Hi, we've been asked to quote the front subframe for a large car with its engine lengthwise. It's the frame under the engine that bolts to the body and carries the lower suspension arms, anti-roll bar and engine mounts, so the carmaker can build the whole axle on a bench and lift it in. 200,000 a year, about €70 each, painted. We press and weld sheet metal. We have no hydroforming press and no foundry.

The hard points are fixed, in mm for one side, as x from centreline / y forward / z toward the road. Body: M14 8.8 bolts at 438/891/−37, 408/616/−93, 442/83/3 and 410/38/3. The second comes down from the engine bay through a roomy hole in the body; the others go up from below with a 30 mm socket and need 1.5 mm of shift each way for alignment. Arm bushes: 70 mm long tubes on M12 bolts, at 398/551/72 lying lengthwise and 427/166/28 turned 54° from that. Engine mount: two M8 screws 65 mm apart on a 32° slope, centred at 321/550/12. Anti-roll bar: 40 mm bush at 378/739/62 under an M8 strap. Their bolted brace closes the rear: M10 at 379/294/56, and M8 at x = 0 and ±220, y 700, z 63. Undertray, shields and front-end carrier take M8 screws, and one side also holds a hose and a cable; see the packaging drawing.

Per side it sees 1.2 kN of engine, three times that in a bump, 8 kN sideways at the front bush in cornering, 11 kN at the rear one in braking, and 3 kN from the bar. Nothing may stay bent. Think road salt, −40 to 110 °C, and 12 years without rusting through. It can weigh 20 kg at most and must fit in 1,100 × 1,000 × 210 mm (width, length, depth), with 440 mm clear between the engine mount supports for the sump.

# The design

## What the hard points already decide

I keep the brief's axes. The body bolts spread 884 mm across and 853 mm lengthwise, so the length limit leaves 147 mm for metal beyond the end bolts. The highest body seat is at z = −93, so a depth of 210 mm ends at z = 117. The front arm bolt is at 72, which leaves 45 mm for its support.

Loads, with the side rails' axes 406 mm from the centreline at mid-length:

- **Bump:** 3.6 kN acts 85 mm inboard of the rail and twists it with 306 N·m.
- **Cornering:** 8 kN acts 72 mm below the rail's axis: 576 N·m a side, which the front crossmember must take if the body gives no help.
- **Braking:** 11 kN at the rear bush, 5.5 kN on each cheek.
- **Anti-roll bar:** 3 kN on the console's saddle and its two M8 strap nuts. My stress estimates leave it out, so the 2.28 mm console must still be worked out with it, also together with cornering.
- **Body joint:** an M14 8.8 bolt gives 115 mm² × 640 MPa × 0.7 = 51.5 kN, say 51. At a friction of 0.15 it holds 7.7 kN, and eight hold 62 kN against 22 kN in braking. Friction has to carry the side load, so that the holes can be loose enough for alignment. The total doesn't prove each joint: the middle bolt sits close to the 8 kN cornering load, and the braking load passes beside the two rear bolts. Each bolt's share must be worked out before release; any that slips needs a seat with more grip.

## An H, open at the rear

| Choice | Taken | Alternative | Why it loses |
|---|---|---|---|
| Metal | Pressed and welded steel, mostly S355, 17.55 kg | Aluminium casting, say 12 kg | At an assumed €3.5/kg the metal alone takes €42 of €70, and the casting must be bought in |
| Plan | Two rails and one front crossmember | A second, welded crossmember at the rear | A 28 × 65 × 2.28 mm box over the 717 mm between the rails adds 2.3 kg. With weld beads the frame passes 20 kg, and the customer's brace already closes that end |
| Rail | Closed box from two pressed halves | Open channel of the same 3.42 mm sheet, 125 mm round | 3T/(Lt²) gives over 600 MPa in a bump |
| Rail forming | Two halves, laser welded | Shaped tube | The changing section needs hydroforming, which we lack |

The rail is 45 mm wide at the engine mount, 36.5 at its waist and 41 at the rear; it is 45 mm deep in front and 40 behind. At the waist the box encloses about 1,100 mm², so the bump twist gives 306,000/(2 × 1,100 × 3.42) ≈ 41 MPa of shear.

The crossmember is an upright box 28 mm thick, 65 mm deep over most of its middle and about 99 mm at the two humps. Its road-side wall stops short of the rails, so only the two upright walls and the body-side wall reach them, 45 mm deep. Their section modulus is about 1,960 mm³, so alone they would see 576,000/1,960 ≈ 290 MPa in cornering. Two console shells therefore close round each joint and share the load. They also carry the bar's saddle and the front body point.

## Two arm bushes, two ways to clamp

Each bush tube is 70 mm long and each pocket 70.4 mm wide, so the bolt must close 0.4 mm.

**Front.** One pressed tub gives both cheeks, so a single die sets their distance; loose cheeks would leave it to the weld fixture. Its floor lies on the rail and its rim on the engine shelf. The 3.04 mm cheeks spring in when the bolt is tightened. If the clamped joint slips, the bolt bears on the drilled front cheek with 4,000/(12 × 3.04) = 110 MPa.

**Rear.** The node is a closed box, too stiff to be pinched. One cheek is a fixed boss with a nut behind it. The other is a slit spring bush that slides in a bored sleeve until it meets the arm's tube. The bush stands 6 mm out of the sleeve, so the bolt's flange bears on it and clears the sleeve and its weld.

## Solid metal under every body bolt

The rear foot is hollow, so thick tubes, 30 mm outside and 18 mm inside, bridge it: 51,000/452 mm² = 113 MPa. The front point is a 4.76 mm plate with a slot, clamped directly. The middle point is a boxed tower with a 6.35 mm lid and an M14 weld nut, since its bolt comes from above.

## Sheet, tools and the dip

At 200,000 a year every shape can have its own dies. One steel grade serves all sheet but the pockets' (below). Flat pieces such as the eye and tower back turn over to suit either side.

| Pieces | Material | Process | What it asks of the shape |
|---|---|---|---|
| Rail halves | S355MC, 3.42 mm | Blank, form, trim, pierce | Open ends, 3° draft |
| Console, node and crossmember shells, caps | S355MC, 2.28–2.66 mm | Blank, draw, trim, pierce | No undercut, generous radii, laps for the console and crossmember seams |
| Shelves, pockets, towers | S355MC, pockets S500MC, 3.04–3.8 mm | Blank, form or draw, trim; pierce shelves and pockets | Notches that fit the rail; slots at the shelf's tight corners |
| Lugs, hose bracket, clips | S355MC, 1.21–2.66 mm | Blank, form or draw, trim; pierce lugs and hose bracket | Short walls |
| End brackets, engine seats, tab, step plates | S355MC, 2.28–3.8 mm | Progressive dies | Bend radius 1.5 thicknesses |
| Eyes, tower backs and plates, ear plates | S355MC, 3.04–6.35 mm | Blanking or compound dies | Flat |
| Sleeves, ear bosses | E355 tube | Sawn; seats faced and pivot bores finished after welding | Stock for machining |
| Threaded bosses | C10C wire | Cold headed, drilled, tapped | Modest heads |

Bought: 24 DIN 929 weld nuts (18 M8, 4 M12, 2 M14) and two DIN 1498 spring bushes, 14/20 × 45.

For rust, the frame is zinc plated and then electrocoated, dipped road side down. In that pose air would stay under the tower lids and in the crossmember's humps. The tower back therefore has open top corners, and each hump a 6 mm hole at its peak. Drains sit at the low points.

## Closing the boxes in the right order

1. Projection weld the nuts, except the front pivots', while the pressings are open.
2. Join the crossmember shells; add bosses and clips.
3. Laser weld each rail and add its boss, then the shelf, the pocket and its pivot nut, step plate, engine seat and tower, and the cable tab on one side.
4. Close each rear node round the rail's end, with the pivot's tubes inside; then add the body bolts' tubes and the lug.
5. Bring both sides onto the crossmember in one fixture located on the body holes.
6. Close the consoles; add end brackets, caps, eyes and the hose bracket.
7. Face the rear body seats, drill the front cheeks and finish the rear pivot bores in line.
8. Coat with threads and bush bores plugged, then press in the spring bushes.

## Check against the brief

| Target | Verdict |
|---|---|
| 20 kg | Met: 17.55 kg, about 17.9 with beads |
| 1,100 × 1,000 × 210 mm | Met: 998 × 905 × 190 mm |
| 440 mm for the sump | Met: about 490 mm |
| 1.5 mm alignment shift | Met: 2 mm at the six loose points; at the towers the room is in the body |
| 30 mm socket from below | Thin, to be tested on welded frames: at the front point 2.2 mm remain to the end bracket's wing, 0.7 mm after a 1.5 mm shift. If the socket touches, the console's nose and the part of the wing in front of it must move back, since a notch would cut the wing through |
| Hard points and screws | Met by layout; the rear seats, the front cheeks' holes and the rear pivot bores are machined after welding |
| Nothing stays bent | Not shown yet, and to be tested: the estimated peaks stay below yield, 400 of 500 MPa in the pocket and at most 340 of 355 MPa elsewhere (below), but the second gap is too small for an estimate and the bar's load is missing |
| 12 years without rusting through | To be tested |
| −40 to 110 °C | To be tested; the coat is baked near 180 °C |
| €70 | Not costed; sheet with its offcuts, bought parts, welding, machining, coating and dies must be priced before we quote. Served by one sheet grade for all but the pockets, no second crossmember, unhanded flat pieces and standard nuts and bushes |

Weak spots of the present frame:

- **Front cheek's foot.** Tightening adds to the cornering stress. I estimate about 400 MPa over roughly 1 cm² of skin. S355MC would yield there once, at 355 MPa, and then stay elastic. The brief rules out even that, so the pocket is S500MC, whose 500 MPa yield is 1.25 times the estimate. The tub's springback and corners still need a die tryout, and the stress a check at the widest pocket it yields, since the bolt bends the cheek further there.
- **Margin.** Elsewhere I estimate peaks near 280 MPa in cornering, in the tower back under its lid and at the crossmember's ends. That is only 1.3 on yield. The tower back's very edge may reach 340 MPa, and fatigue life is unproven. That edge needs a finer calculation with bolt preload and weld shape, and a back thicker than 3.8 mm if it comes out above yield. A crack here could let an arm move and cost the driver control, so welded frames must outlast the carmaker's lifetime loads on a rig before any goes on the road.
- **Engine shelf.** I estimate up to 19% thinning in forming, close to the 20% I allow. A die tryout must confirm it.
- **Welding.** Torch reach at the crowded seams still has to be proved in the fixture.

design.py (build123d, millimetres) builds the pieces and their assembly, and ends with product, the parts list, where each made piece names the folder of its shop programs. Its other words: joins: how the copies of a body hold; order: each copy with the way it comes from, and how far; stands: false if it is held, hung or bolted down; mounted: what a wall, door or bench holds; part_of: the larger machine; carries: the load of its use; yearly: how many are made in a year; spec: the ratings, loads, sizes and flows of such a product. Part 1 of 2:

FILE: design.py
"""Welded steel front subframe of a large car.

Stations are given for the right side: x across, y forward from the rear tips, z toward the road.
Every pressing is drawn with its crown toward +z; a left piece is the mirror image of the right one.
"""
from functools import cache
from math import atan2, copysign, cos, degrees, radians, sin, tan

from build123d import *


RIGHT, LEFT = 1, -1
SIDES = (RIGHT, LEFT)
LIGHT, THIN, SHEET, PLATE, STOUT, STIFF, THICK, HEAVY = 1.21, 2.28, 2.66, 3.04, 3.42, 3.8, 4.76, 6.35  # coil gauges
BEND, NEUTRAL = 1.5, 0.43  # inside radius of a bend and depth of its neutral fibre, in thicknesses
FIT, PLAY = 0.1, 0.5  # weld gaps: where a piece is clamped against another, and a side where it goes into one
SNUG = PLAY - FIT  # the fixture pushes such a piece to one side
TUBE_PLAY, LAP = 0.3, 6  # of a drawn tube in a punched hole, and the overlap of two shells
STOCK = 8  # a drawn wall runs this far past its trim line
DRAFT = 3  # of the deep pressings' walls
LEAN = tan(radians(DRAFT))
POCKET = 70.4  # clamping width for an arm bush with a 70 tube on an M12 bolt
PIVOT_HOLE, BODY_HOLE = 13, 18  # ISO 273 fine for the M12 pivot bolts; M14 body bolts with room to align
NUTS = {8: (14, 6.5, 10.5, 0.9), 12: (19, 10, 14.8, 1.4), 14: (22, 11, 16.8, 1.8)}  # DIN 929: across flats, height, hole, pilot
NUT_HOLE = NUTS[8][2]

# Rail: two pressed halves, laser welded edge to edge
RAIL_X, KNEE_Y, TOE = 406, 550, 6  # it turns inward behind the knee
RAIL_H, RAIL_IN, RAIL_R = 22.5, -22.5, 8  # half depth and inner wall ahead of the knee
RISE, END_H, END_W = 28, 20, 20.5  # it steps toward the road; half depth and half width of its rear end
LEDGE, LEDGE_R, EASE = 10, 6.5, 2.6  # the ledge inboard of the crease, and the tangent of the crease's two blends
NO_CREASE, CREASE, SHOULDER = (6, 0.3, 0), (5, 5, 0), (13, 10, 7.5)  # run and drop of the crease, and the ledge's fall to the inner wall
RAIL_ROWS = [  # y, inner wall, outer wall, middle plane, half depth, crease
    *[(y, y * tan(radians(TOE)) - END_W, y * tan(radians(TOE)) + END_W, RISE, END_H, *NO_CREASE) for y in (-322, -300, -280)],
    (-240, -42, -3, RISE, END_H, *NO_CREASE), (-205, -37, -0.5, 23, 20, *CREASE), (-160, -35, 3, 13, 21, *CREASE),
    (-110, -32, 9, 3, 22, *CREASE), (-62, -27, 17.5, 0, RAIL_H, *CREASE), (-4, RAIL_IN, 22.5, 0, RAIL_H, *CREASE),
    *[(y, RAIL_IN, outer, 0, RAIL_H, *SHOULDER) for y, outer in ((44, 21.5), (102, 17.5))],  # the tower laps this slope
    *[(y, RAIL_IN, 11.5, 0, RAIL_H, *NO_CREASE) for y in (150, 230)]]
RAIL_SECTIONS, SEAM = 47, 3.5  # the half that carries the pocket is deeper by this
RAIL_BOSS_AT, RAIL_BOSS_HOLE, RAIL_VENT_AT, RAIL_VENT = 257, 18.2, 235, 6.5
RAIL_BOSS = dict(head=30, high=8, shank=18, long=2 * END_H + 3, thread=10, deep=25, core=8.5)

# Console; its origin is on the rail's axis, abreast of the crossmember
CONSOLE_Y, CONSOLE_H, CONSOLE_BACK, CONSOLE_R = 700, 60, 32, 8  # depths
CONSOLE_IN, CONSOLE_OUT, NOSE = -76, 15, 171
CONSOLE_FLARE = (CONSOLE_H - CONSOLE_R - SHEET) * LEAN  # its plan holds under the end bracket; the rim is wider by this
CONSOLE_PLAN = [(CONSOLE_IN, -15, 22), (-42, -29, 28), (-6, -10, 20), (1, 42, 40), (CONSOLE_OUT, 68, 20), (CONSOLE_OUT, 138, 30),
                (42, NOSE - CONSOLE_FLARE, 11), (7, NOSE - CONSOLE_FLARE, 16), (-35, 126, 60), (-65, 98, 22), (-65, 54, 40), (CONSOLE_IN, 28, 30)]
CONSOLE_CROWN = [(-60, CONSOLE_H), (15, CONSOLE_H, 11), (39, 30, 20), (63, CONSOLE_H, 11),  # saddle for the bar's bush
                 (130, CONSOLE_H, 14), (NOSE + 8, 10)]
CLAMP_NUTS = [(-34, 96), (-22, 2)]
CONSOLE_HOLES = [*[(x, y, NUT_HOLE) for x, y in CLAMP_NUTS], (-59, -2, 13)]
SADDLE_DENT, DENT_R = (-39, 32, 55), 14  # centre and radius of the ball that dents the saddle
CONSOLE_VENTS = [(-45, 5, 12), (-40, 75, 12)]  # in the upper shell
EMBOSS = 2  # height of pads and dents
RIDGE, RIDGE_BEND, RIDGE_R, RIDGE_H = [(-58, 70), (-58, 95), (-34, 117.5)], 15, 6, 3  # a round bead on the crown's inner edge
CONSOLE_PADS = [(Pos(at) * Circle(2.5), -1) for at in ((-42, -4), (-42, 80))]
CAP_FOOT, CAP_H, CAP_R = CONSOLE_H - CONSOLE_R, 20, 7
CAP_OUT = CONSOLE_OUT + FIT + THIN
CAP_PLAN = [(CAP_OUT, 128, 10), (-28, 124, 10), (-25.5, 100, 30), (-12.5, 58, 8), (CAP_OUT, 74, 10)]
CAP_NUTS = [(-1, 114), (-1, 83)]
CAP_SCREWS = [(x, y, NUT_HOLE) for x, y in CAP_NUTS]  # through the cap and the console under it
CAP_DRAIN, CAP_DRAIN_AT = 6, (CAP_OUT, 98, 14)  # in the outer wall
EYE_PLAN = [(49, 211, 16), (15, 211, 16), (15, 180, 3), (6, 178, 4), (-16, 132, 6), (6, 118, 6), (49, 166, 15)]
EYE_HOLE = (32, 191, 24, BODY_HOLE)

# End bracket; z = 0 is its top face
END_IN, END_OUT, END_FRONT, END_REAR, END_STEP = CONSOLE_OUT + FIT, 58, NOSE + FIT + SHEET, 78, 99
END_EDGE = END_OUT - (1 + BEND) * SHEET - 1  # free edge beside the bends
END_NECK, END_WALL, END_WALL_TO = 24, 72, 163
WING_TIP, WING_TOP, WING_NUT = 93, 11, (77, 23)
WING_PLAN = [(WING_TIP, WING_TOP, 8), (WING_TIP, 36, 8), (8, 52, 4), (END_NECK, WING_TOP + 8, 8)]  # x, depth; its heel laps the nose
END_NUT, END_OVAL = (35, 150), (39, 114, 29, 14)
END_HOLES = [(*END_NUT, NUT_HOLE), (23, 134, 5.5), (23, 100, 5.5), (35, 87, 7)]

# Tower, a channel on the rail; x runs forward, y away from the rail, z inboard. Its inner wall sweeps round the rail up to the crown
TOWER_Y, TOWER_OUT, TOWER_SEAT, TOWER_R = 620, 15, 64, 8  # height of the body seat
TOWER_REAR, TOWER_FRONT, TOWER_H, TOWER_FOOT = -36, 28, 30, TOWER_OUT - RAIL_IN + FIT + STIFF  # its depth at the seat and at the rail
TOWER_WAIST = [(TOWER_REAR, 22, 60), (TOWER_FRONT + 5, 30, 60)]  # below it both walls flare
TOWER_PLAN = [TOWER_WAIST[0], (-62, -76, 12), (92, -76, 12), TOWER_WAIST[1], (TOWER_FRONT - 5, 98, 12), (TOWER_REAR, 98, 12)]
TONGUE_BEND, TONGUE_SLOPE = -29.4, 53
TOWER_CROWN = [(-100, TOWER_FOOT - 32), (TONGUE_BEND - 32 / tan(radians(TONGUE_SLOPE)), TOWER_FOOT - 32, 14),
               (TONGUE_BEND, TOWER_FOOT, 12), (0, TOWER_FOOT, 70), (2 * TOWER_SEAT, 2 * TOWER_H - TOWER_FOOT)]
TOWER_TRIM = [(-60, FIT), (-32, FIT, 7), (-25, -2 * RAIL_H + 4, 8), (32, -2 * RAIL_H, 8), (42, FIT, 7), (70, FIT), (70, TOWER_SEAT), (-60, TOWER_SEAT)]
TOWER_TILT = 9  # of the rim and of the back that closes it, whose cut corners drain it
TOWER_VENT = 9  # the back's corners under the lid are cut by this and left unwelded, so that the dip drives the air out
TOWER_BACK = [(TOWER_REAR + TOWER_VENT, FIT, 2), (TOWER_REAR, TOWER_VENT, 2), (TOWER_REAR, 43, 60), (-40, 57, 3), (-33, 64.5, 3), (42, 64.5, 3),
              (46, 57, 3), (TOWER_WAIST[1][0], 34, 60), (TOWER_FRONT + 1, TOWER_VENT, 2), (TOWER_FRONT - TOWER_VENT, FIT, 2)]
TOWER_PLATE = (TOWER_FRONT - TOWER_REAR, 36, 7)  # its lid, the seat for an M14 bolt that comes down through the body
TOWER_BOLT = ((TOWER_FRONT + TOWER_REAR) / 2, (TOWER_H - STIFF) / 2)

# Engine shelf; its origin is the rail's
SHELF_H, SHELF_R, SHELF_FRONT, SHELF_REAR, STUB = 94, 8, 21, -53, 18
SHELF_FLARE = (SHELF_H - SHELF_R) * LEAN
SHELF_PLAN = [(STUB, SHELF_REAR, 9.5), (STUB, -39, 9.5), (-6, -15, 20), (-6, SHELF_FRONT, 10), (-168, SHELF_FRONT, 10), (-112, SHELF_REAR, 12)]
SEAT_FROM, SEAT_SLOPE, SEAT_LAP = -22, 32, 26  # the engine seat closes the shelf on the body side and laps the rail
SHELF_SIDE = [(-175, 100), (-175, (175 + SEAT_FROM) * tan(radians(SEAT_SLOPE)) - RAIL_H), (SEAT_FROM, -RAIL_H), (0, 20), (40, 20), (40, 100)]
SEAT_TIP = [(-30, 25, 3), (-167.5, 20.5, 9), (-113, -54.5, 11)]  # seen from the body, half over the shelf's walls
SEAT_FLAT = [(-57, -SEAT_LAP, 3), (22, -SEAT_LAP, 3), (22, 4), *[(y, (SEAT_FROM - x) / cos(radians(SEAT_SLOPE)), r) for x, y, r in SEAT_TIP], (-57, 4)]
SEAT_NUTS = [(0, 40), (0, 105)]
ENGINE_SEAT = (STIFF, SEAT_FLAT, -BEND * STIFF * tan(radians(SEAT_SLOPE / 2)), SEAT_SLOPE, [(x, y, NUT_HOLE) for x, y in SEAT_NUTS])
SHELF_HOLES = [(-125, -2, 15), (-102, -23, 9), (-86, 4, 7)]
SHELF_SLOT, SHELF_PAD = (-121, 11.5, 16, 5), Pos(SHELF_HOLES[1][:2]) * RectangleRounded(15, 15, 4, rotation=45)
RELIEF_W, RELIEF_LONG, RELIEF_R = 6, 60, 2.5  # a slot parts the walls at both inner corners, so that they fold without a draw
RELIEF_AT = (12, -110)  # y of the one at the tip, x of the rear one

# Front arm pocket, a tub whose rolled rim lies on the shelf; z runs from the shelf's crown to the rail
PIVOT_X, PIVOT_Z, NUT_WINDOW = -8, 72, 25  # for an arm eye of 62 and an M12 x 90 bolt
CHEEK_FRONT, POCKET_R, POCKET_DEEP, POCKET_RIM = 36, 8, SHELF_H - RAIL_H - FIT, 11.5
CHEEK_REAR = CHEEK_FRONT - POCKET
CHEEK_BACK = CHEEK_REAR - PLATE
POCKET_PLAN = [(70, CHEEK_REAR, 12), (70, CHEEK_FRONT, 12), (-28, CHEEK_FRONT, 40), (-61, 23, 14), (-72, -8, 15), (-50, CHEEK_REAR, 15)]  # inside
POCKET_TRIM = [(30, CHEEK_REAR - POCKET_RIM), (30, CHEEK_FRONT + POCKET_R), (-30, CHEEK_FRONT + POCKET_R, 48), (-70.5, 28, 24),
               (-85, -10.5, 26), (-55.5, CHEEK_REAR - POCKET_RIM, 26)]
POCKET_SIDE = [(-100, -10), (1, -10), (15, 16, 20), (15, 45, 60), (20, POCKET_DEEP - 10, 8), (20, 80), (-100, 80)]
SHELF_WINDOW = [(40, CHEEK_BACK - FIT), (11, CHEEK_BACK - FIT), (8, -42, 3), (-54, -42, 22), (-81, -9.5, 22), (-70.5, SHELF_FRONT - 3), (40, SHELF_FRONT - 3)]
SHELF_GATE = [(-71, 100), (-66, 88), (-61, RAIL_H, POCKET_R), (-14, RAIL_H), (-14, -30), (40, -30), (40, 100)]  # its front wall ends at the tub

# Bent strips: thickness, width, first leg, then (turn, leg) along the middle of the sheet
STEP = (THIN, 30, 12, (30, 6), (-30, 24))
STEP_AT, STEP_HOLE = (-1, -29), (11, 8)  # the hole: from the end, across
TAB = (PLATE, 20, 40, (60, 9))
TAB_HOLE = (27, 6.5)
CORNER = 3  # on the ends of strips
STEP_CORNERS = (CORNER, 11)

# Crossmember clip, a low hood with two notches in its rear edge; y runs forward
CLIP_X, CLIP_AT, CLIP_H, CLIP_R = 284, -4, 6, 4
CLIP_PLAN = [(-16, 0, 6), (16, 0, 6), (22, 16, 5), (-22, 16, 5)]
CLIP_NOTCHES = [(x, 1, 12, 5.5) for x in (-6.5, 6.5)]  # x, y, length, width

# Hose bracket, a rounded corner behind the right console, in the console's x and y
HOSE_H, HOSE_R, HOSE_IN, HOSE_HOLE = 24, 7, -17, (136, 9, 8)  # the hole in its inner wall: y, z, across
HOSE_PLAN = [(HOSE_IN, 100, 8), (50, 100, 8), (50, 182, 8), (HOSE_IN, 161, 18)]
HOSE_TRIM = [(-30, 121), (11, 121, 8), (11, 190), (-30, 190)]

# Rear node: two pressed halves, welded edge to edge; its origin is in the middle of the hook, y along the pivot bolt
NODE_TURN, NODE_R, NODE_H, FOOT_H, FOOT_TURN = 54, 10, END_H + FIT + SHEET, 18, -14
NECK, NECK_AT, NECK_TURN, MOUTH = Vector(39, 95), 295, 90 - TOE - NODE_TURN, 4
HOOK, HORN_TIP, HORN_OUT = POCKET / 2 + 1.5, 24, -72
EAR_TIP, EAR_W, EAR_H = 54, 23, 13  # the finger beside the neck
NECK_W = END_W + PLAY + SHEET
NECK_OUT, NECK_IN = (NECK + Vector(0, way * NECK_W).rotate(Axis.Z, NECK_TURN) for way in (-1, 1))
AHEAD = Vector(1, 0).rotate(Axis.Z, NECK_TURN)
CROTCH = NECK_OUT - AHEAD * (NECK_OUT.Y - HOOK - EAR_W) / AHEAD.Y
FLANK = (Vector(-27, 89), Vector(-134, -3))  # the straight inner wall
NODE_PLAN = [(-58, -HOOK, 20), (-54, HOOK, 42), (EAR_TIP, HOOK, 11.2), (EAR_TIP, HOOK + EAR_W, 11.2), (CROTCH, 4), (NECK_OUT + 30 * AHEAD, 12),
             (NECK_IN + 30 * AHEAD, 12), (NECK_IN - 12 * AHEAD, 60), (FLANK[0], 60), (FLANK[1], 30), (-154, -91, 24),
             (-95, -90, 100), (-30, -76, 100), (HORN_TIP, HORN_OUT, 15), (HORN_TIP, -HOOK, 17)]
NODE_CROWN = [(-200, FOOT_H), (-54, FOOT_H, 20), (-38, NODE_H, 20), (200, NODE_H)]
EAR_DROP, EAR_DROP_FROM = [(-60, EAR_H), (-39, EAR_H, 14), (-22, NODE_H, 12), (0, NODE_H), (0, 40), (-60, 40)], -97  # across and along the neck
SLEEVE, SLEEVE_PROUD, SLEEVE_AT, CRUSH_AT = 30, 2.5, (-62, -61), (-117, -62)
SLEEVE_HOLES = [(*at, SLEEVE + TUBE_PLAY) for at in (SLEEVE_AT, CRUSH_AT)]
PLUG_HOLE = (11, 82, 14)  # the rail's end is plug welded to each shell
NODE_HOLES = [SLEEVE_HOLES[0], (*CRUSH_AT, BODY_HOLE), PLUG_HOLE, (43, HOOK + EAR_W / 2, 8), (-9, 69, 5), (-93, -9, 6)]
NODE_DENT = Pos(-73, 16) * Circle(4)
PIVOT_TUBE, REAR_PIVOT = 26, -4  # for an arm eye of 65 and an M12 x 160 flange bolt
PIVOT_SEAT = PIVOT_TUBE + 2 * FIT
# Tubes: outside, bore, length. The first two are faced on the body side, and the next two bored in line, after welding
BODY_SLEEVE = (SLEEVE, BODY_HOLE, NODE_H + FOOT_H + 2 * SLEEVE_PROUD)
CRUSH_TUBE = (SLEEVE, BODY_HOLE, NODE_H + FOOT_H - SHEET + SLEEVE_PROUD)  # level with the sleeve on the body side
HORN_SLEEVE, HORN_SET_BACK, EAR_BOSS = (PIVOT_TUBE, 20, 38), 1, (PIVOT_TUBE, 14, 25)  # sunk in horn and ear
# DIN 1498 bush, 0.5 over its bore when free and drawn sprung in; the pivot bolt slides it up to the arm's bush
BUSH_TIGHT, BUSH_SLIT = 0.08, 2
TENSION_BUSH = (HORN_SLEEVE[1] + BUSH_TIGHT, EAR_BOSS[1], 45)  # it holds the bolt's flange off the sleeve and its weld
EAR_PLATE, EAR_PLATE_Y = (34, 2 * NODE_H, 2), POCKET / 2 + EAR_BOSS[2]  # the boss's second wall, with the pivot's nut
EAR_PLATE_Z = NODE_H - SHEET - EAR_PLATE[1] / 2  # it stands on the lower shell and passes through a slot in the upper one
EAR_SLOT = (REAR_PIVOT, EAR_PLATE_Y + PLATE / 2 + SNUG, EAR_PLATE[0] + PLATE + 2 * PLAY, PLATE + 2 * PLAY)

# Inner lug; its origin is under its nut. The right one stands further forward
LUG_AT, LUG_ROOT, LUG_H, LUG_R, LUG_FOOT = {RIGHT: 33, LEFT: 53}, 14, 12, 6, 2.5
LUG_PLAN = [(40, 33, 8), (-23, 15, 17), (-23, -70, 8), (40, -70, 8)]
LUG_TRIM = [(LUG_ROOT, 40), (-30, 40), (-30, -4), (-13, -17, 3), (-13, -42, 5), (LUG_ROOT, -42)]
LUG_WINDOW = (-1, -29, 14, 13)

# Crossmember; y runs toward the body, z forward from its rear face
CROSS_HALF, CROSS_W, CROSS_R, CROSS_LAP, CROSS_EDGE = RAIL_X - 21, 28, 7, 11, 4
CROSS_Y, FACE, RECESS, TIP, TIP_BACK = 686, -60, -54, -48, 22  # its rear face, and the levels of its road side and of its ends
CROSS_SIDE = [(26, RECESS, 12), (42, FACE, 12), (180, FACE, 12), (196, RECESS, 12), (246, RECESS, 12), (262, TIP, 12), (420, TIP, 10),
              (420, TIP_BACK, 10), (318, TIP_BACK, 30), (268, 62, 60), (160, 5, 150)]  # depth
CROSS_PLAN = CROSS_SIDE + [(-x, y, r) for x, y, r in reversed(CROSS_SIDE)]
CROSS_END = [(RAIL_X + CONSOLE_IN + 14, -70), (RAIL_X + CONSOLE_IN + 14, TIP + 8, 10), (CROSS_HALF, -RAIL_H), (CROSS_HALF, 70)]  # in the console
CROSS_BOSSES, CROSS_DRAINS, CROSS_DRAIN = (-220, 0, 220), (-150, 150), 6  # drains at the low points
CROSS_VENTS = [(-250, 10, 12), (250, 10, 12)]
HUMP_VENTS = [(side * 261, 50, CROSS_DRAIN) for side in SIDES]  # at its two highest points, so that the dip drives the air out
CROSS_BOSS = dict(head=22, high=9, shank=13, long=10, thread=8, deep=19, core=6.8)
CROSS_HOLES = [*[(x, RECESS, CROSS_BOSS["shank"] + TUBE_PLAY) for x in CROSS_BOSSES], *[(x, FACE, CROSS_DRAIN) for x in CROSS_DRAINS]]


def plain(corners):
    """Corners (x, y), (x, y, radius) or (point, radius), all as (x, y, radius)."""
    return [(c[0].X, c[0].Y, c[1]) if isinstance(c[0], Vector) else (*c, 0)[:3] for c in corners]


def rounded(corners):
    with BuildSketch() as outline:
        with BuildLine():
            FilletPolyline([c[:2] for c in plain(corners)], radius=[c[2] for c in plain(corners)], close=True)
        make_face()
    return outline.sketch


def oblong(x, y, width, height, radius):
    return [(x + i * width / 2, y + j * height / 2, radius) for i, j in ((-1, -1), (1, -1), (1, 1), (-1, 1))]


def level(height):
    return [(-400, height), (400, height)]


def inset_run(corners, inset):
    """The inner corners of a clockwise run, moved inward with their radii."""
    run = []
    for a, b, c in zip(corners, corners[1:], corners[2:]):
        u, v = (Vector(q[0] - p[0], q[1] - p[1]).normalized() for p, q in ((a, b), (b, c)))
        shift = (u + v) * inset / (1 + u.dot(v))
        run.append((b[0] + shift.Y, b[1] - shift.X, b[2] + inset * copysign(1, u.cross(v).Z)))
    return run


def pan(plan, crown, radius, inset, turn=0, rim=0, flare=None, less=None):
    """The solid under a drawn sheet, inset from its outer skin: walls on the plan, closed by the crown.

    With a flare the walls have draft, and stand that far outside the plan at z = 0."""
    base = rim - STOCK
    with BuildPart() as form:
        with BuildSketch(Plane.XY.offset(base)):
            add(rounded(plan))
            offset(amount=-inset if flare is None else flare - base * LEAN - inset)
        extrude(amount=max(c[1] for c in crown) + 1 - base, taper=0 if flare is None else DRAFT)
        with BuildSketch(Plane.YZ.rotated((0, 0, turn))):
            add(rounded([*crown, (crown[-1][0], -50), (crown[0][0], -50)]))
            offset(amount=-inset)
        extrude(amount=500, both=True, mode=Mode.INTERSECT)
        if less:
            add(less, mode=Mode.SUBTRACT)
        fillet([e for e in form.edges() if e.bounding_box().min.Z > base + 1 and not smooth(form.part, e)], radius - inset)
    return form.part


def smooth(part, edge):
    a, b = (face.normal_at(edge @ 0.5) for face in part.faces() if edge in face.edges())
    return a.dot(b) > 0.99


def blended(form, body, radius):
    """The form and the body as one, with a fillet where they meet."""
    whole = form + body
    return whole.fillet(radius, [e for e in new_edges(form, body, combined=whole) if not smooth(whole, e)])

def embossed(form, pads, z, t, inset):
    """The form with pads (top face, 1 raised or -1 sunk) in its crown at the level z, their walls at 45 degrees."""
    for top, way in pads:
        depth = inset if way > 0 else t - inset  # under the pad's convex skin
        with BuildPart() as pad:
            with BuildSketch():
                add(top)
                offset(amount=EMBOSS - way * inset * tan(radians(22.5)))
            extrude(amount=EMBOSS, taper=45)
            fillet(pad.edges().group_by(Axis.Z)[-1], 1 + t - depth)
        form = form + Pos(Z=z - inset) * pad.part if way > 0 else form - Pos(Z=z - inset) * pad.part.mirror(Plane.XY)
        foot = [(Pos(Z=z - inset) * e).center() for e in pad.edges().group_by(Axis.Z)[0]]
        form = form.fillet(1 + depth, [e for e in form.edges() if any((e.center() - p).length < 0.01 for p in foot)])
    return form

def shell(form, t, holes=(), rim=0):
    """The sheet over a form, trimmed at z = rim, with round holes (x, y, d) through its crown."""
    with BuildPart() as sheet:
        add(form(0))
        add(form(t), mode=Mode.SUBTRACT)
        split(bisect_by=Plane.XY.offset(rim))
        for x, y, d in holes:
            with Locations((x, y)):
                Cylinder(d / 2, 250, mode=Mode.SUBTRACT)
    return sheet.part


def strip_path(t, width, first, *legs):
    """Corners (y, z) of the middle of a bent strip whose first leg lies on z = 0."""
    points, heading = [(0, t / 2), (first, t / 2)], 0
    for turn, leg in legs:
        heading += turn
        points.append((points[-1][0] + leg * cos(radians(heading)), points[-1][1] + leg * sin(radians(heading))))
    return points


def strip(sizes, corners=(CORNER, CORNER)):
    t, width = sizes[:2]
    path = strip_path(*sizes)
    with BuildPart() as part:
        with BuildSketch(Plane.YZ):
            with BuildLine():
                FilletPolyline(path, radius=(BEND + 0.5) * t)
            trace(line_width=t)
        extrude(amount=width / 2, both=True)
        for (y, z), radius in zip((path[0], path[-1]), corners):
            if radius:
                fillet([part.edges().sort_by_distance((x, y, z))[0] for x in (-width / 2, width / 2)], radius)
    return part.part


def allowance(t, turn):
    """Flat length of a bend."""
    return radians(abs(turn)) * (BEND + NEUTRAL) * t


def folded(t, flat, at, turn, holes=()):
    """A flat with round holes (x, y, d), bent up beyond y = at."""
    with BuildPart() as sheet:
        with BuildSketch():
            add(rounded(flat))
            for x, y, d in holes:
                with Locations((x, y)):
                    Circle(d / 2, mode=Mode.SUBTRACT)
        extrude(amount=t)
        leg = sheet.part.split(Plane.ZX.offset(at + allowance(t, turn)))
        split(bisect_by=Plane.ZX.offset(at), keep=Keep.BOTTOM)
        axis = Axis((0, at, (1 + BEND) * t), (1, 0, 0))
        revolve(sheet.faces().sort_by(Axis.Y)[-1], axis, turn)
        add((Pos(Y=-allowance(t, turn)) * leg).rotate(axis, turn))
    return sheet.part


def handed(make):
    """Gives a right-hand piece its mirror image, for side LEFT."""
    make = cache(make)
    return lambda side: make() if side == RIGHT else mirror(make(), Plane.YZ)


def on_rail(behind, z=RISE):
    """The point of the rear end's axis so far behind the knee."""
    return Vector(0, -behind, z).rotate(Axis.Z, -TOE)


def rail_at(y):
    """The rail's sizes at y, on curves that pass through its rows and never overshoot them."""
    rates = [[(v - u) / (b[0] - a[0]) for u, v in zip(a, b)] for a, b in zip(RAIL_ROWS, RAIL_ROWS[1:])]
    slopes = [rates[0], *([2 * p * q / (p + q) if p * q > 0 else 0 for p, q in zip(a, b)] for a, b in zip(rates, rates[1:])), rates[-1]]
    k = sum(row[0] < y for row in RAIL_ROWS[1:-1])
    step = RAIL_ROWS[k + 1][0] - RAIL_ROWS[k][0]
    t = (y - RAIL_ROWS[k][0]) / step
    return [a + t * t * (3 - 2 * t) * (b - a) + t * (1 - t) * step * ((1 - t) * p - t * q)
            for a, b, p, q in zip(*RAIL_ROWS[k:k + 2], *slopes[k:k + 2])][1:]


def rail_half(sizes, way, inset, rim):
    """Corners (x, z) of the half toward the road (way 1, with the crease) or the body (-1), crown up, from rim to rim."""
    inner, outer, middle, high, run, drop, fall = sizes
    high += way * SEAM
    shoulder = [(inner + high * LEAN, high, RAIL_R)]
    if way > 0:
        ledge, crease = atan2(fall, LEDGE), atan2(drop, run)
        x, z = inner + (high - drop - fall) * LEAN, high - drop
        shoulder = [(x, z - fall, LEDGE_R), (x + LEDGE, z, EASE / tan((crease - ledge) / 2)), (x + LEDGE + run, high, EASE / tan(crease / 2))]
    crown = inset_run([(inner, 0), *shoulder, (outer - high * LEAN, high, RAIL_R), (outer, 0)], inset)
    wall = inset + rim * LEAN
    return [(x, z + way * (middle - SEAM), r) for x, z, r in ((inner + wall, rim, 0), *crown, (outer - wall, rim, 0))]


def rail_notch(*stations):
    """A notch that takes the rail's inner wall and crown at these y."""
    inner, outer, *others = zip(*map(rail_at, stations))
    crown = rail_half([min(inner), max(outer), *map(min, others)], 1, -FIT, 0)
    return [(crown[0][0] + RAIL_H * LEAN, -RAIL_H - SEAM), *crown]


def along_rail(section, beyond=0):
    rear, front = RAIL_ROWS[0][0], RAIL_ROWS[-1][0]
    with BuildPart() as body:
        for y in (rear + (front - rear) * k / (RAIL_SECTIONS - 1) for k in range(-beyond, RAIL_SECTIONS + beyond)):
            with BuildSketch(Plane.XZ.offset(-y)):
                add(rounded(section(rail_at(y))))
        loft()
    return body.part


def rail_form(way):
    return cache(lambda inset: along_rail(lambda sizes: rail_half(sizes, way, inset, -STOCK - RISE - way * sizes[2]), beyond=1))


def rail_shell(way, holes):
    with BuildPart() as rail:
        add(along_rail(lambda sizes: rail_half(sizes, way, 0, FIT / 2) + rail_half(sizes, way, STOUT, FIT / 2)[::-1]))
        for x, y, d in holes:
            with Locations((x, y)):
                Cylinder(d / 2, 150, mode=Mode.SUBTRACT)
    return rail.part


RAIL_HOLES = [(on_rail(at).X, on_rail(at).Y, d) for at, d in ((RAIL_BOSS_AT, RAIL_BOSS_HOLE), (RAIL_VENT_AT, RAIL_VENT))]
# Notches that take the rail; its front end is shut in the console
CONSOLE_NOTCH, CONSOLE_BACK_NOTCH = ([(RAIL_IN - PLAY, -LAP - 1), (RAIL_IN - PLAY + RAIL_H * LEAN, RAIL_H + FIT, LEDGE_R),
                                      (to, RAIL_H + FIT), (to, -LAP - 1)] for to in (-6, -12.5))
CONSOLE_SILL, CONSOLE_BACK_SILL = ([(-14, -LAP - 1), (-14, RAIL_H + FIT), (to, RAIL_H + FIT, RAIL_R), (to, -LAP - 1)] for to in (64, 74))
SHELF_NOTCHES = {1: rail_notch(SHELF_FRONT, SHELF_FRONT + 6), -1: rail_notch(SHELF_REAR - 6, SHELF_REAR + 10)}
TIP_RELIEF, REAR_RELIEF = (oblong(at, SHELF_H - SHELF_R - RELIEF_LONG / 2, RELIEF_W, RELIEF_LONG, RELIEF_R) for at in RELIEF_AT)
# The crossmember passes through the inner wall of each console shell
GATE_FROM, GATE_TO = CROSS_Y - CONSOLE_Y - FIT, CROSS_Y - CONSOLE_Y + CROSS_W + PLAY + SNUG
GATE_DEPTH, SILL_FROM = CONSOLE_IN + 24, -15
CONSOLE_GATE, CONSOLE_BACK_GATE = ([(GATE_FROM, -LAP - 1), (GATE_TO, -LAP - 1), (GATE_TO, top + FIT, CROSS_R),
                                    (GATE_FROM + CROSS_EDGE, top + FIT), (GATE_FROM, top - CROSS_R + 1)] for top in (-TIP, TIP_BACK))
BOSS_NOTCHES = [[(x - 7, -1), (x + 7, -1), (x + 7, 4, 3), (x - 7, 4, 3)] for x in CROSS_BOSSES]


@handed
def make_rail():
    return rail_shell(1, RAIL_HOLES)


@handed
def make_rail_back():
    return rail_shell(-1, RAIL_HOLES[:1])


def ridge(inset):
    with BuildPart() as bead:
        with BuildLine(Plane.XY) as path:
            FilletPolyline(RIDGE, radius=RIDGE_BEND)
        with BuildSketch(Plane(RIDGE[0], x_dir=(0, 0, -1), z_dir=(0, 1, 0))):
            Circle(RIDGE_R - inset)
        sweep(path=path.line)
        fillet(bead.faces().filter_by(GeomType.PLANE).edges(), RIDGE_R - inset - 0.5)
    return Pos(Z=CONSOLE_H + RIDGE_H - RIDGE_R) * bead.part


@cache
def console_form(inset):
    form = embossed(pan(CONSOLE_PLAN, CONSOLE_CROWN, CONSOLE_R, inset, flare=CONSOLE_FLARE), CONSOLE_PADS, CONSOLE_H, THIN, inset)
    ball = Location(SADDLE_DENT, (0, 90, 0)) * Rot(Z=180) * Solid.make_sphere(DENT_R + inset)
    dented = blended(form, ridge(inset), 1.5 + inset) - ball
    return dented.fillet(2 * THIN - inset, dented.faces().filter_by(GeomType.SPHERE).sort_by_distance(SADDLE_DENT)[0].edges())


@cache
def console_back_form(inset):
    return pan(CONSOLE_PLAN, level(CONSOLE_BACK), CONSOLE_R - 1, inset, rim=-LAP, flare=CONSOLE_FLARE - 2 * LAP * LEAN - THIN - FIT)


def console_shell(form, holes, notch, sill, gate, rim=0):
    with BuildPart() as console:
        add(shell(form, THIN, holes, rim))
        with BuildSketch(Plane.XZ):
            add(rounded(notch))
        extrude(amount=40, mode=Mode.SUBTRACT)
        with BuildSketch(Plane.YZ.offset(SILL_FROM)):
            add(rounded(sill))
        extrude(amount=40, mode=Mode.SUBTRACT)
        with BuildSketch(Plane.YZ.offset(GATE_DEPTH)):
            add(rounded(gate))
        extrude(amount=-40, mode=Mode.SUBTRACT)
    return console.part


@handed
def make_console():
    return console_shell(console_form, CONSOLE_HOLES + CAP_SCREWS, CONSOLE_NOTCH, CONSOLE_SILL, CONSOLE_GATE)


@handed
def make_console_back():  # it nests in the lower shell
    return console_shell(console_back_form, CONSOLE_VENTS, CONSOLE_BACK_NOTCH, CONSOLE_BACK_SILL, CONSOLE_BACK_GATE, -LAP)


@cache
def cap_form(inset):
    return pan(CAP_PLAN, level(CAP_H), CAP_R, inset)


@handed
def make_cap():
    with BuildPart() as cap:
        add(shell(cap_form, THIN, CAP_SCREWS))
        with BuildSketch(Plane.XZ):  # it straddles the console's outer edge
            add(rounded([(-60, -1), (CONSOLE_OUT, -1), (CONSOLE_OUT, CONSOLE_R, CONSOLE_R), (-60, CONSOLE_R)]))
        extrude(amount=-200, mode=Mode.SUBTRACT)
        with Locations(Location(CAP_DRAIN_AT, (0, 90, 0))):
            Cylinder(CAP_DRAIN / 2, 3 * CAP_R, mode=Mode.SUBTRACT)
    return cap.part


@handed
def make_end_bracket():
    outside = (1 + BEND) * SHEET
    with BuildPart() as bracket:
        with BuildSketch():
            add(rounded([(END_IN, END_REAR, 2), (END_EDGE, END_REAR, 2), (END_EDGE, END_FRONT - outside), (END_NECK, END_FRONT - outside),
                         (END_NECK, END_WALL_TO + 2, 2), (END_IN, END_WALL_TO - 6, 4)]))
            for x, y, d in END_HOLES:
                with Locations((x, y)):
                    Circle(d / 2, mode=Mode.SUBTRACT)
            with Locations(END_OVAL[:2]):
                SlotOverall(*END_OVAL[2:], rotation=90, mode=Mode.SUBTRACT)
        extrude(amount=-SHEET)
        with BuildSketch(Plane.XZ.offset(-END_STEP)):  # outer wall
            add(rounded([(END_EDGE, 0), (END_OUT, 0, outside), (END_OUT, -END_WALL), (END_OUT - SHEET, -END_WALL),
                         (END_OUT - SHEET, -SHEET, BEND * SHEET), (END_EDGE, -SHEET)]))
        extrude(amount=END_STEP - END_WALL_TO)
        with BuildSketch(Plane.YZ.offset(END_NECK)):  # front bend
            add(rounded([(END_FRONT - outside - 1, 0), (END_FRONT, 0, outside), (END_FRONT, -WING_TOP), (END_FRONT - SHEET, -WING_TOP),
                         (END_FRONT - SHEET, -SHEET, BEND * SHEET), (END_FRONT - outside - 1, -SHEET)]))
        extrude(amount=END_EDGE - END_NECK)
        with BuildSketch(Plane.XZ.offset(-END_FRONT)):  # wing
            add(rounded([(END_NECK, -WING_TOP), *[(x, -depth, r) for x, depth, r in WING_PLAN]]))
            with Locations((WING_NUT[0], -WING_NUT[1])):
                Circle(NUT_HOLE / 2, mode=Mode.SUBTRACT)
        extrude(amount=SHEET)
    return bracket.part


def make_eye():
    with BuildPart() as eye:
        with BuildSketch():
            add(rounded(EYE_PLAN))
            with Locations(EYE_HOLE[:2]):
                SlotOverall(*EYE_HOLE[2:], rotation=90, mode=Mode.SUBTRACT)
        extrude(amount=THICK / 2, both=True)
    return eye.part


@cache
def tower_form(inset):
    return pan(TOWER_PLAN, TOWER_CROWN, TOWER_R, inset, flare=TOWER_H * LEAN)


@handed
def make_tower():
    with BuildPart() as tower:
        add(shell(tower_form, STIFF))
        split(bisect_by=Plane(TOWER_RIM))
        with BuildSketch():
            add(rounded(TOWER_TRIM))
        extrude(amount=2 * TOWER_FOOT, mode=Mode.INTERSECT)
    return tower.part


def make_tower_back():
    with BuildPart() as back:
        with BuildSketch():
            add(rounded([(x, -y, r) for x, y, r in TOWER_BACK]))
        extrude(amount=STIFF / 2, both=True)
    return back.part


def make_tower_plate():
    with BuildPart() as plate:
        with BuildSketch():
            RectangleRounded(*TOWER_PLATE)
            Circle(NUTS[14][2] / 2, mode=Mode.SUBTRACT)
        extrude(amount=HEAVY)
    return plate.part


@cache
def shelf_form(inset):
    return embossed(pan(SHELF_PLAN, level(SHELF_H), SHELF_R, inset, rim=-RAIL_H, flare=SHELF_FLARE), [(SHELF_PAD, 1)], SHELF_H, PLATE, inset)


@handed
def make_shelf():
    with BuildPart() as shelf:
        add(shell(shelf_form, PLATE, SHELF_HOLES, -RAIL_H))
        with BuildSketch(Plane.XZ):
            add(rounded(SHELF_SIDE))
        extrude(amount=100, both=True, mode=Mode.INTERSECT)
        with BuildSketch():
            add(rounded(SHELF_WINDOW))
        extrude(amount=100, both=True, mode=Mode.SUBTRACT)
        with BuildSketch(Plane.XY.offset(SHELF_H)):
            with Locations(SHELF_SLOT[:2]):
                SlotOverall(*SHELF_SLOT[2:])
        extrude(amount=-SHELF_R, mode=Mode.SUBTRACT)
        with BuildSketch(Plane.XZ.offset(SHELF_R - SHELF_FRONT)):
            add([rounded(SHELF_GATE), rounded(SHELF_NOTCHES[1])])
        extrude(amount=-30, mode=Mode.SUBTRACT)
        with BuildSketch(Plane.XZ):
            add([rounded(SHELF_NOTCHES[-1]), rounded(REAR_RELIEF)])
            with Locations((PIVOT_X, PIVOT_Z)):
                Circle(NUT_WINDOW / 2)
        extrude(amount=100, mode=Mode.SUBTRACT)
        with BuildSketch(Plane.YZ):
            add(rounded(TIP_RELIEF))
        extrude(amount=-200, mode=Mode.SUBTRACT)
    return shelf.part


@handed
def make_engine_seat():
    return folded(*ENGINE_SEAT)


@cache
def pocket_form(inset):
    """The cheeks are parallel; the inner walls lean by the draft."""
    with BuildPart() as tub:
        with BuildSketch(Plane.XY.rotated((0, DRAFT, 0)).offset(-STOCK)):
            add(rounded(POCKET_PLAN))
            offset(amount=PLATE - inset)
        extrude(amount=SHELF_H)
        split(bisect_by=Plane.XY.offset(POCKET_DEEP - inset), keep=Keep.BOTTOM)
        fillet(tub.faces().sort_by(Axis.Z)[-1].edges(), POCKET_R - inset)
    flange = Solid.make_box(220, 140, 2 * STOCK - inset, Plane((-110, -70, -2 * STOCK)))
    return blended(flange, tub.part, POCKET_R - PLATE + inset).split(Plane.YZ.offset(40), Keep.BOTTOM)


@handed
def make_pocket():
    with BuildPart() as pocket:
        add(shell(pocket_form, PLATE, rim=-STOCK))
        with BuildSketch():
            add(rounded(POCKET_TRIM))
        extrude(amount=100, both=True, mode=Mode.INTERSECT)
        with BuildSketch(Plane.XZ):
            add(rounded(POCKET_SIDE))
        extrude(amount=100, both=True, mode=Mode.INTERSECT)
        for way, d in ((-1, PIVOT_HOLE), (1, NUTS[12][2])):
            with BuildSketch(Plane.XZ):
                with Locations((PIVOT_X, SHELF_H - PIVOT_Z)):
                    Circle(d / 2)
            extrude(amount=way * POCKET, mode=Mode.SUBTRACT)
    return pocket.part


def make_step_plate():
    with BuildPart() as plate:
        add(strip(STEP, STEP_CORNERS))
        with Locations((0, strip_path(*STEP)[-1][0] - STEP_HOLE[0])):
            Cylinder(STEP_HOLE[1] / 2, 30, mode=Mode.SUBTRACT)
    return plate.part


def make_cable_tab():
    with BuildPart() as tab:
        add(strip(TAB))
        with Locations((0, TAB_HOLE[0])):
            Hole(TAB_HOLE[1] / 2)
    return tab.part


@cache
def hose_form(inset):
    return pan(HOSE_PLAN, level(HOSE_H), HOSE_R, inset)

def make_hose_bracket():
    y, z, d = HOSE_HOLE
    with BuildPart() as bracket:
        add(shell(hose_form, THIN))
        with BuildSketch():
            add(rounded(HOSE_TRIM))
        extrude(amount=HOSE_H, mode=Mode.INTERSECT)
        with Locations(Location((HOSE_IN, y, z), (0, 90, 0))):
            Cylinder(d / 2, 3 * THIN, mode=Mode.SUBTRACT)
    return bracket.part


@cache
def clip_form(inset):
    return pan(CLIP_PLAN, level(CLIP_H), CLIP_R, inset)

def make_clip():
    with BuildPart() as clip:
        add(shell(clip_form, LIGHT))
        with BuildSketch():
            for x, y, length, width in CLIP_NOTCHES:
                with Locations((x, y)):
                    SlotOverall(length, width, rotation=90)
        extrude(amount=CLIP_H, mode=Mode.SUBTRACT)
    return clip.part


@cache
def node_back_form(inset):
    with BuildPart() as drop:  # the crown falls from the neck to the finger
        with BuildSketch(Plane(NECK + EAR_DROP_FROM * AHEAD, x_dir=AHEAD.rotate(Axis.Z, 90), z_dir=AHEAD)):
            add(rounded(EAR_DROP))
            offset(amount=inset)
        extrude(amount=130)
    return pan(NODE_PLAN, NODE_CROWN, NODE_R, inset, FOOT_TURN, flare=0, less=drop.part)


@cache
def node_form(inset):
    return embossed(node_back_form(inset), [(NODE_DENT, -1)], NODE_H, SHEET, inset)


def node_shell(form, holes):
    with BuildPart() as node:
        add(shell(form, SHEET, holes, FIT / 2))
        with Locations(Location(NECK + MOUTH * AHEAD, NECK_TURN)):  # the neck is open for the rail
            Box(40, 2 * NECK_W + 2, 80, align=(Align.MIN, Align.CENTER, Align.CENTER), mode=Mode.SUBTRACT)
        with BuildSketch(Plane.XZ.offset(100)):  # half seats for the pivot's tubes
            with Locations((REAR_PIVOT, 0)):
                Circle(PIVOT_SEAT / 2)
        extrude(amount=-100 - HOOK - NODE_R, mode=Mode.SUBTRACT)
    return node.part


@handed
def make_node():
    return node_shell(node_form, NODE_HOLES)


@handed
def make_node_back():
    with BuildPart() as node:
        add(node_shell(node_back_form, [*SLEEVE_HOLES, PLUG_HOLE]))
        with BuildSketch(Plane.XY.offset(NODE_H)):
            with Locations(EAR_SLOT[:2]):
                SlotOverall(*EAR_SLOT[2:])
        extrude(amount=-2 * SHEET, mode=Mode.SUBTRACT)
    return node.part


@cache
def lug_form(inset):
    return pan(LUG_PLAN, level(LUG_H), LUG_R, inset)


@handed
def make_lug():
    with BuildPart() as lug:
        add(shell(lug_form, SHEET, [(0, 0, NUT_HOLE)]))
        with BuildSketch():
            add(rounded(LUG_TRIM))
            add(rounded(oblong(*LUG_WINDOW, CORNER)), mode=Mode.SUBTRACT)
        extrude(amount=LUG_H, mode=Mode.INTERSECT)
    return lug.part


@cache
def cross_form(inset):
    return pan(CROSS_PLAN, level(CROSS_W - CROSS_EDGE), CROSS_R, inset)


@cache
def cross_back_form(inset):
    nested = THIN + PLAY
    return Pos(Y=-SNUG) * pan(CROSS_PLAN, level(CROSS_LAP + nested), CROSS_R - 1 + nested, inset + nested)


def cross_shell(form, seats, holes=()):
    with BuildPart() as cross:
        add(shell(form, THIN, holes))
        with BuildSketch():  # its ends saddle the rails
            add(rounded(CROSS_END + [(-x, y, r) for x, y, r in reversed(plain(CROSS_END))]))
            for side in SIDES:
                for way in (1, -1):
                    add(rounded([(side * (RAIL_X + x), -way * z, r) for x, z, r in rail_half(rail_at(CONSOLE_Y - KNEE_Y), way, -FIT, 0)]), mode=Mode.SUBTRACT)
        extrude(amount=CROSS_W, mode=Mode.INTERSECT)
        with BuildSketch(Plane.XZ.offset(-RECESS - 10)):
            add(seats)
        extrude(amount=20, mode=Mode.SUBTRACT)
    return cross.part


def make_crossmember():
    middle = CROSS_W / 2 - CROSS_EDGE
    seats = [Pos(x, middle) * Circle(d / 2) for x, _, d in CROSS_HOLES]
    with BuildPart() as cross:
        add(cross_shell(cross_form, seats))
        for x, y, d in HUMP_VENTS:
            with Locations(Location((x, y, middle), (90, 0, 0))):
                Cylinder(d / 2, 3 * THIN, mode=Mode.SUBTRACT)
    return cross.part


def make_crossmember_back():
    return cross_shell(cross_back_form, [rounded(corners) for corners in BOSS_NOTCHES], CROSS_VENTS)


def boss_profile(head, high, shank, long, **_):
    return [(0, -long), (shank / 2 - 0.5, -long), (shank / 2, 0.5 - long), (shank / 2, 0), (head / 2, 0),
            (head / 2, high - 1), (head / 2 - 1, high), (0, high)]


def boss(sizes):
    with BuildPart() as part:
        with BuildSketch(Plane.XZ):
            Polygon(*boss_profile(**sizes), align=None)
        revolve(axis=Axis.Z)
        with Locations((0, 0, sizes["high"])):
            Hole(sizes["core"] / 2)
            Hole(sizes["thread"] / 2, sizes["deep"])
    return part.part


def make_rail_boss():
    return boss(RAIL_BOSS)


def make_cross_boss():
    return boss(CROSS_BOSS)


def tube(outside, bore, length):
    with BuildPart() as part:
        with BuildSketch():
            Circle(outside / 2)
            Circle(bore / 2, mode=Mode.SUBTRACT)
        extrude(amount=length)
    return part.part


def make_body_sleeve():
    return tube(*BODY_SLEEVE)


def make_crush_tube():
    return tube(*CRUSH_TUBE)


def make_horn_sleeve():
    return tube(*HORN_SLEEVE)


def make_tension_bush():
    with BuildPart() as bush:
        add(tube(*TENSION_BUSH))
        Box(BUSH_SLIT, *TENSION_BUSH[::2], align=(Align.CENTER, Align.MIN, Align.MIN), mode=Mode.SUBTRACT)
    return bush.part


def make_ear_boss():
    return tube(*EAR_BOSS)


def make_ear_plate():
    with BuildPart() as plate:
        with BuildSketch():
            with Locations((0, EAR_PLATE_Z)):
                RectangleRounded(*EAR_PLATE)
            Circle(NUTS[12][2] / 2, mode=Mode.SUBTRACT)
        extrude(amount=PLATE)
    return plate.part


def make_weld_nut(thread):
    flats, height, hole, pilot = NUTS[thread]
    with BuildPart() as nut:
        with BuildSketch():
            RegularPolygon(flats / 2, 6, major_radius=False)
        extrude(amount=height - pilot)
        with BuildSketch():
            Circle(hole / 2 - 0.05)
        extrude(amount=-pilot)
        Cylinder(thread / 2, 2 * height, mode=Mode.SUBTRACT)
    return nut.part


# Stations
FLIP = Rot(0, 180, 0)
KNEE = Pos(RAIL_X, KNEE_Y)
CONSOLE = Pos(RAIL_X, CONSOLE_Y)
CAP = CONSOLE * Pos(Z=CAP_FOOT)
TOWER = Plane((RAIL_X + TOWER_OUT, TOWER_Y, -RAIL_H), x_dir=(0, 1, 0), z_dir=(-1, 0, 0)).location
TOWER_RIM = Location((0, TOWER_SEAT, 0), (-TOWER_TILT, 0, 0))
TOWER_TOP = TOWER * Location((TOWER_BOLT[0], TOWER_SEAT, TOWER_BOLT[1]), (-90, 0, 0))
TOWER_WALL = TOWER * Location((TOWER_REAR, TOWER_SEAT, TOWER_H), (0, DRAFT, 0))
TUB = KNEE * Pos(Z=SHELF_H) * FLIP
SEAT = KNEE * Location((SEAT_FROM, 0, -RAIL_H - FIT - STIFF), (0, 0, 90))
SEAT_FACE = SEAT * Location((0, 0, STIFF), (SEAT_SLOPE, 0, 0)) * Pos(Y=-ENGINE_SEAT[2] * 2 - allowance(STIFF, SEAT_SLOPE))
EYE = CONSOLE * Pos(Z=-CONSOLE_BACK - THICK / 2)
NODE = KNEE * Location(on_rail(NECK_AT), NODE_TURN) * Pos(-NECK)
EAR = NODE * Location((REAR_PIVOT, EAR_PLATE_Y + PLATE, 0), (90, 0, 0))
HORN = NODE * Location((REAR_PIVOT, -POCKET / 2, 0), (90, 0, 0))
FLANK_WAY = (FLANK[0] - FLANK[1]).normalized()
LUG = {side: NODE * Location(FLANK[0] - FLANK_WAY * at, degrees(atan2(-FLANK_WAY.X, FLANK_WAY.Y))) * Pos(LUG_FOOT * LEAN - LUG_ROOT - FIT, 0, LUG_FOOT)
       for side, at in LUG_AT.items()}
CROSS = Location((0, CROSS_Y, 0), (-90, 0, 0))
TAIL = min((NODE * Pos(p)).position.Y for p in rounded(NODE_PLAN).wire().positions([k / 2000 for k in range(2000)]))
STAND = Location((0, 0, -TAIL), (90, 0, 0))


def place(side, station):
    """A station of the right side, or its mirror image."""
    (x, y, z), (a, b, c) = station.position, station.orientation
    return STAND * Location((side * x, y, z), (a, side * b, side * c))


def nut_seats(side):
    """Each M8 weld nut of a side: the piece that carries it, and its seat."""
    return [*[("Console", CONSOLE * Pos(x, y, CONSOLE_H - THIN) * FLIP) for x, y in CLAMP_NUTS],
            *[("Cap", CAP * Pos(x, y, CAP_H - THIN) * FLIP) for x, y in CAP_NUTS],
            ("End bracket", CAP * Pos(*END_NUT, -SHEET) * FLIP),
            ("End bracket", CAP * Location((WING_NUT[0], END_FRONT - SHEET, -WING_NUT[1]), (90, 0, 0))),
            *[("Engine seat", SEAT_FACE * Pos(x, y)) for x, y in SEAT_NUTS],
            ("Lug", LUG[side] * Pos(Z=LUG_H))]


def both(station, piece):
    return [place(side, station) * piece for side in SIDES]


if __name__ == "__main__":
    eye, tower_back, cross_boss, nut, pivot_nut = make_eye(), make_tower_back(), make_cross_boss(), make_weld_nut(8), make_weld_nut(12)
    assembly = Compound(children=[
        place(RIGHT, KNEE) * make_rail(RIGHT),  # Rail right-1
        place(LEFT, KNEE) * make_rail(LEFT),  # Rail left-1
        place(RIGHT, KNEE * FLIP) * make_rail_back(LEFT),  # Rail back right-1
        place(LEFT, KNEE * FLIP) * make_rail_back(RIGHT),  # Rail back left-1
        STAND * CROSS * Pos(Z=CROSS_EDGE) * make_crossmember(),  # Crossmember-1
        STAND * CROSS * Pos(Z=CROSS_LAP) * FLIP * make_crossmember_back(),  # Crossmember back-1
        *[STAND * CROSS * Location((x, RECESS, CROSS_W / 2), (90, 0, 0)) * cross_boss for x in CROSS_BOSSES],  # Cross boss
        *both(CROSS * Location((CLIP_X, TIP, CLIP_AT), (90, 0, 0)), make_clip()),  # Clip
        place(RIGHT, CONSOLE) * make_console(RIGHT),  # Console right-1
        place(LEFT, CONSOLE) * make_console(LEFT),  # Console left-1
        place(RIGHT, CONSOLE * FLIP) * make_console_back(LEFT),  # Console back right-1
        place(LEFT, CONSOLE * FLIP) * make_console_back(RIGHT),  # Console back left-1
        place(RIGHT, CAP) * make_cap(RIGHT),  # Cap right-1
        place(LEFT, CAP) * make_cap(LEFT),  # Cap left-1
        place(RIGHT, CAP) * make_end_bracket(RIGHT),  # End bracket right-1
        place(LEFT, CAP) * make_end_bracket(LEFT),  # End bracket left-1
        place(RIGHT, EYE) * eye,  # Eye-1
        place(LEFT, EYE * FLIP) * eye,  # Eye-2
        place(RIGHT, EYE * Pos(Z=-THICK / 2 - HOSE_H)) * make_hose_bracket(),  # Hose bracket-1
        place(RIGHT, TOWER) * make_tower(RIGHT),  # Tower right-1
        place(LEFT, TOWER) * make_tower(LEFT),  # Tower left-1
        place(RIGHT, TOWER * TOWER_RIM * Pos(Z=-STIFF / 2)) * tower_back,  # Tower back-1
        place(LEFT, TOWER * TOWER_RIM * Pos(Z=-STIFF / 2) * FLIP) * tower_back,  # Tower back-2
        *both(TOWER_TOP, make_tower_plate()),  # Tower plate
        place(RIGHT, TOWER_WALL * Plane((-TAB[0], -TAB[1] / 2 - 2, 2 - TOWER_H), x_dir=(0, 1, 0), z_dir=(1, 0, 0)).location) * make_cable_tab(),  # Cable tab-1
        place(RIGHT, KNEE) * make_shelf(RIGHT),  # Shelf right-1
        place(LEFT, KNEE) * make_shelf(LEFT),  # Shelf left-1
        place(RIGHT, SEAT) * make_engine_seat(RIGHT),  # Engine seat right-1
        place(LEFT, SEAT) * make_engine_seat(LEFT),  # Engine seat left-1
        place(RIGHT, TUB) * make_pocket(LEFT),  # Pocket right-1
        place(LEFT, TUB) * make_pocket(RIGHT),  # Pocket left-1
        *both(KNEE * Pos(*STEP_AT, RAIL_H + FIT + PLATE), make_step_plate()),  # Step plate
        *both(KNEE * Pos(on_rail(RAIL_BOSS_AT, RISE + END_H + FIT)), make_rail_boss()),  # Rail boss
        place(RIGHT, NODE) * make_node(RIGHT),  # Node right-1
        place(LEFT, NODE) * make_node(LEFT),  # Node left-1
        place(RIGHT, NODE * FLIP) * make_node_back(LEFT),  # Node back right-1
        place(LEFT, NODE * FLIP) * make_node_back(RIGHT),  # Node back left-1
        *both(NODE * Pos(*SLEEVE_AT, -NODE_H - SLEEVE_PROUD), make_body_sleeve()),  # Body sleeve
        *both(NODE * Pos(*CRUSH_AT, -NODE_H - SLEEVE_PROUD), make_crush_tube()),  # Crush tube
        *both(HORN * Pos(Z=HORN_SET_BACK), make_horn_sleeve()),  # Horn sleeve
        *both(HORN, make_tension_bush()),  # Tension bush
        *both(EAR * Pos(Z=PLATE), make_ear_boss()),  # Ear boss
        *both(EAR, make_ear_plate()),  # Ear plate
        place(RIGHT, LUG[RIGHT]) * make_lug(RIGHT),  # Lug right-1
        place(LEFT, LUG[LEFT]) * make_lug(LEFT),  # Lug left-1
        *[place(side, at) * nut for side in SIDES for _, at in nut_seats(side)],  # Weld nut M8
        *both(KNEE * Location((PIVOT_X, CHEEK_BACK, PIVOT_Z), (90, 0, 0)), pivot_nut),  # Weld nut M12
        *both(EAR * FLIP * Rot(Z=30), pivot_nut),  # Weld nut M12
        *both(TOWER_TOP * FLIP, make_weld_nut(14)),  # Weld nut M14
    ])

STEEL, STRONG, WIRE = "structural steel S355", "structural steel S500MC", "cold-heading steel C10C"  # the sheet is S355MC but for the pockets, the tube E355
BLACK = "gloss black paint"  # the whole weldment is zinc plated, then dipped in black electrocoat, road side down
HANDED = ["Rail", "Rail back", "Console", "Console back", "Cap", "End bracket", "Tower", "Shelf", "Engine seat", "Pocket", "Node", "Node back", "Lug"]
PLAIN = ["Crossmember", "Crossmember back", "Clip", "Eye", "Hose bracket", "Tower back", "Tower plate", "Cable tab", "Step plate",
         "Body sleeve", "Crush tube", "Horn sleeve", "Ear boss", "Ear plate"]
MATERIALS = {**{f"{name} {hand}": STRONG if name == "Pocket" else STEEL for name in HANDED for hand in ("right", "left")}, **dict.fromkeys(PLAIN, STEEL),
             **dict.fromkeys(["Rail boss", "Cross boss"], WIRE)}
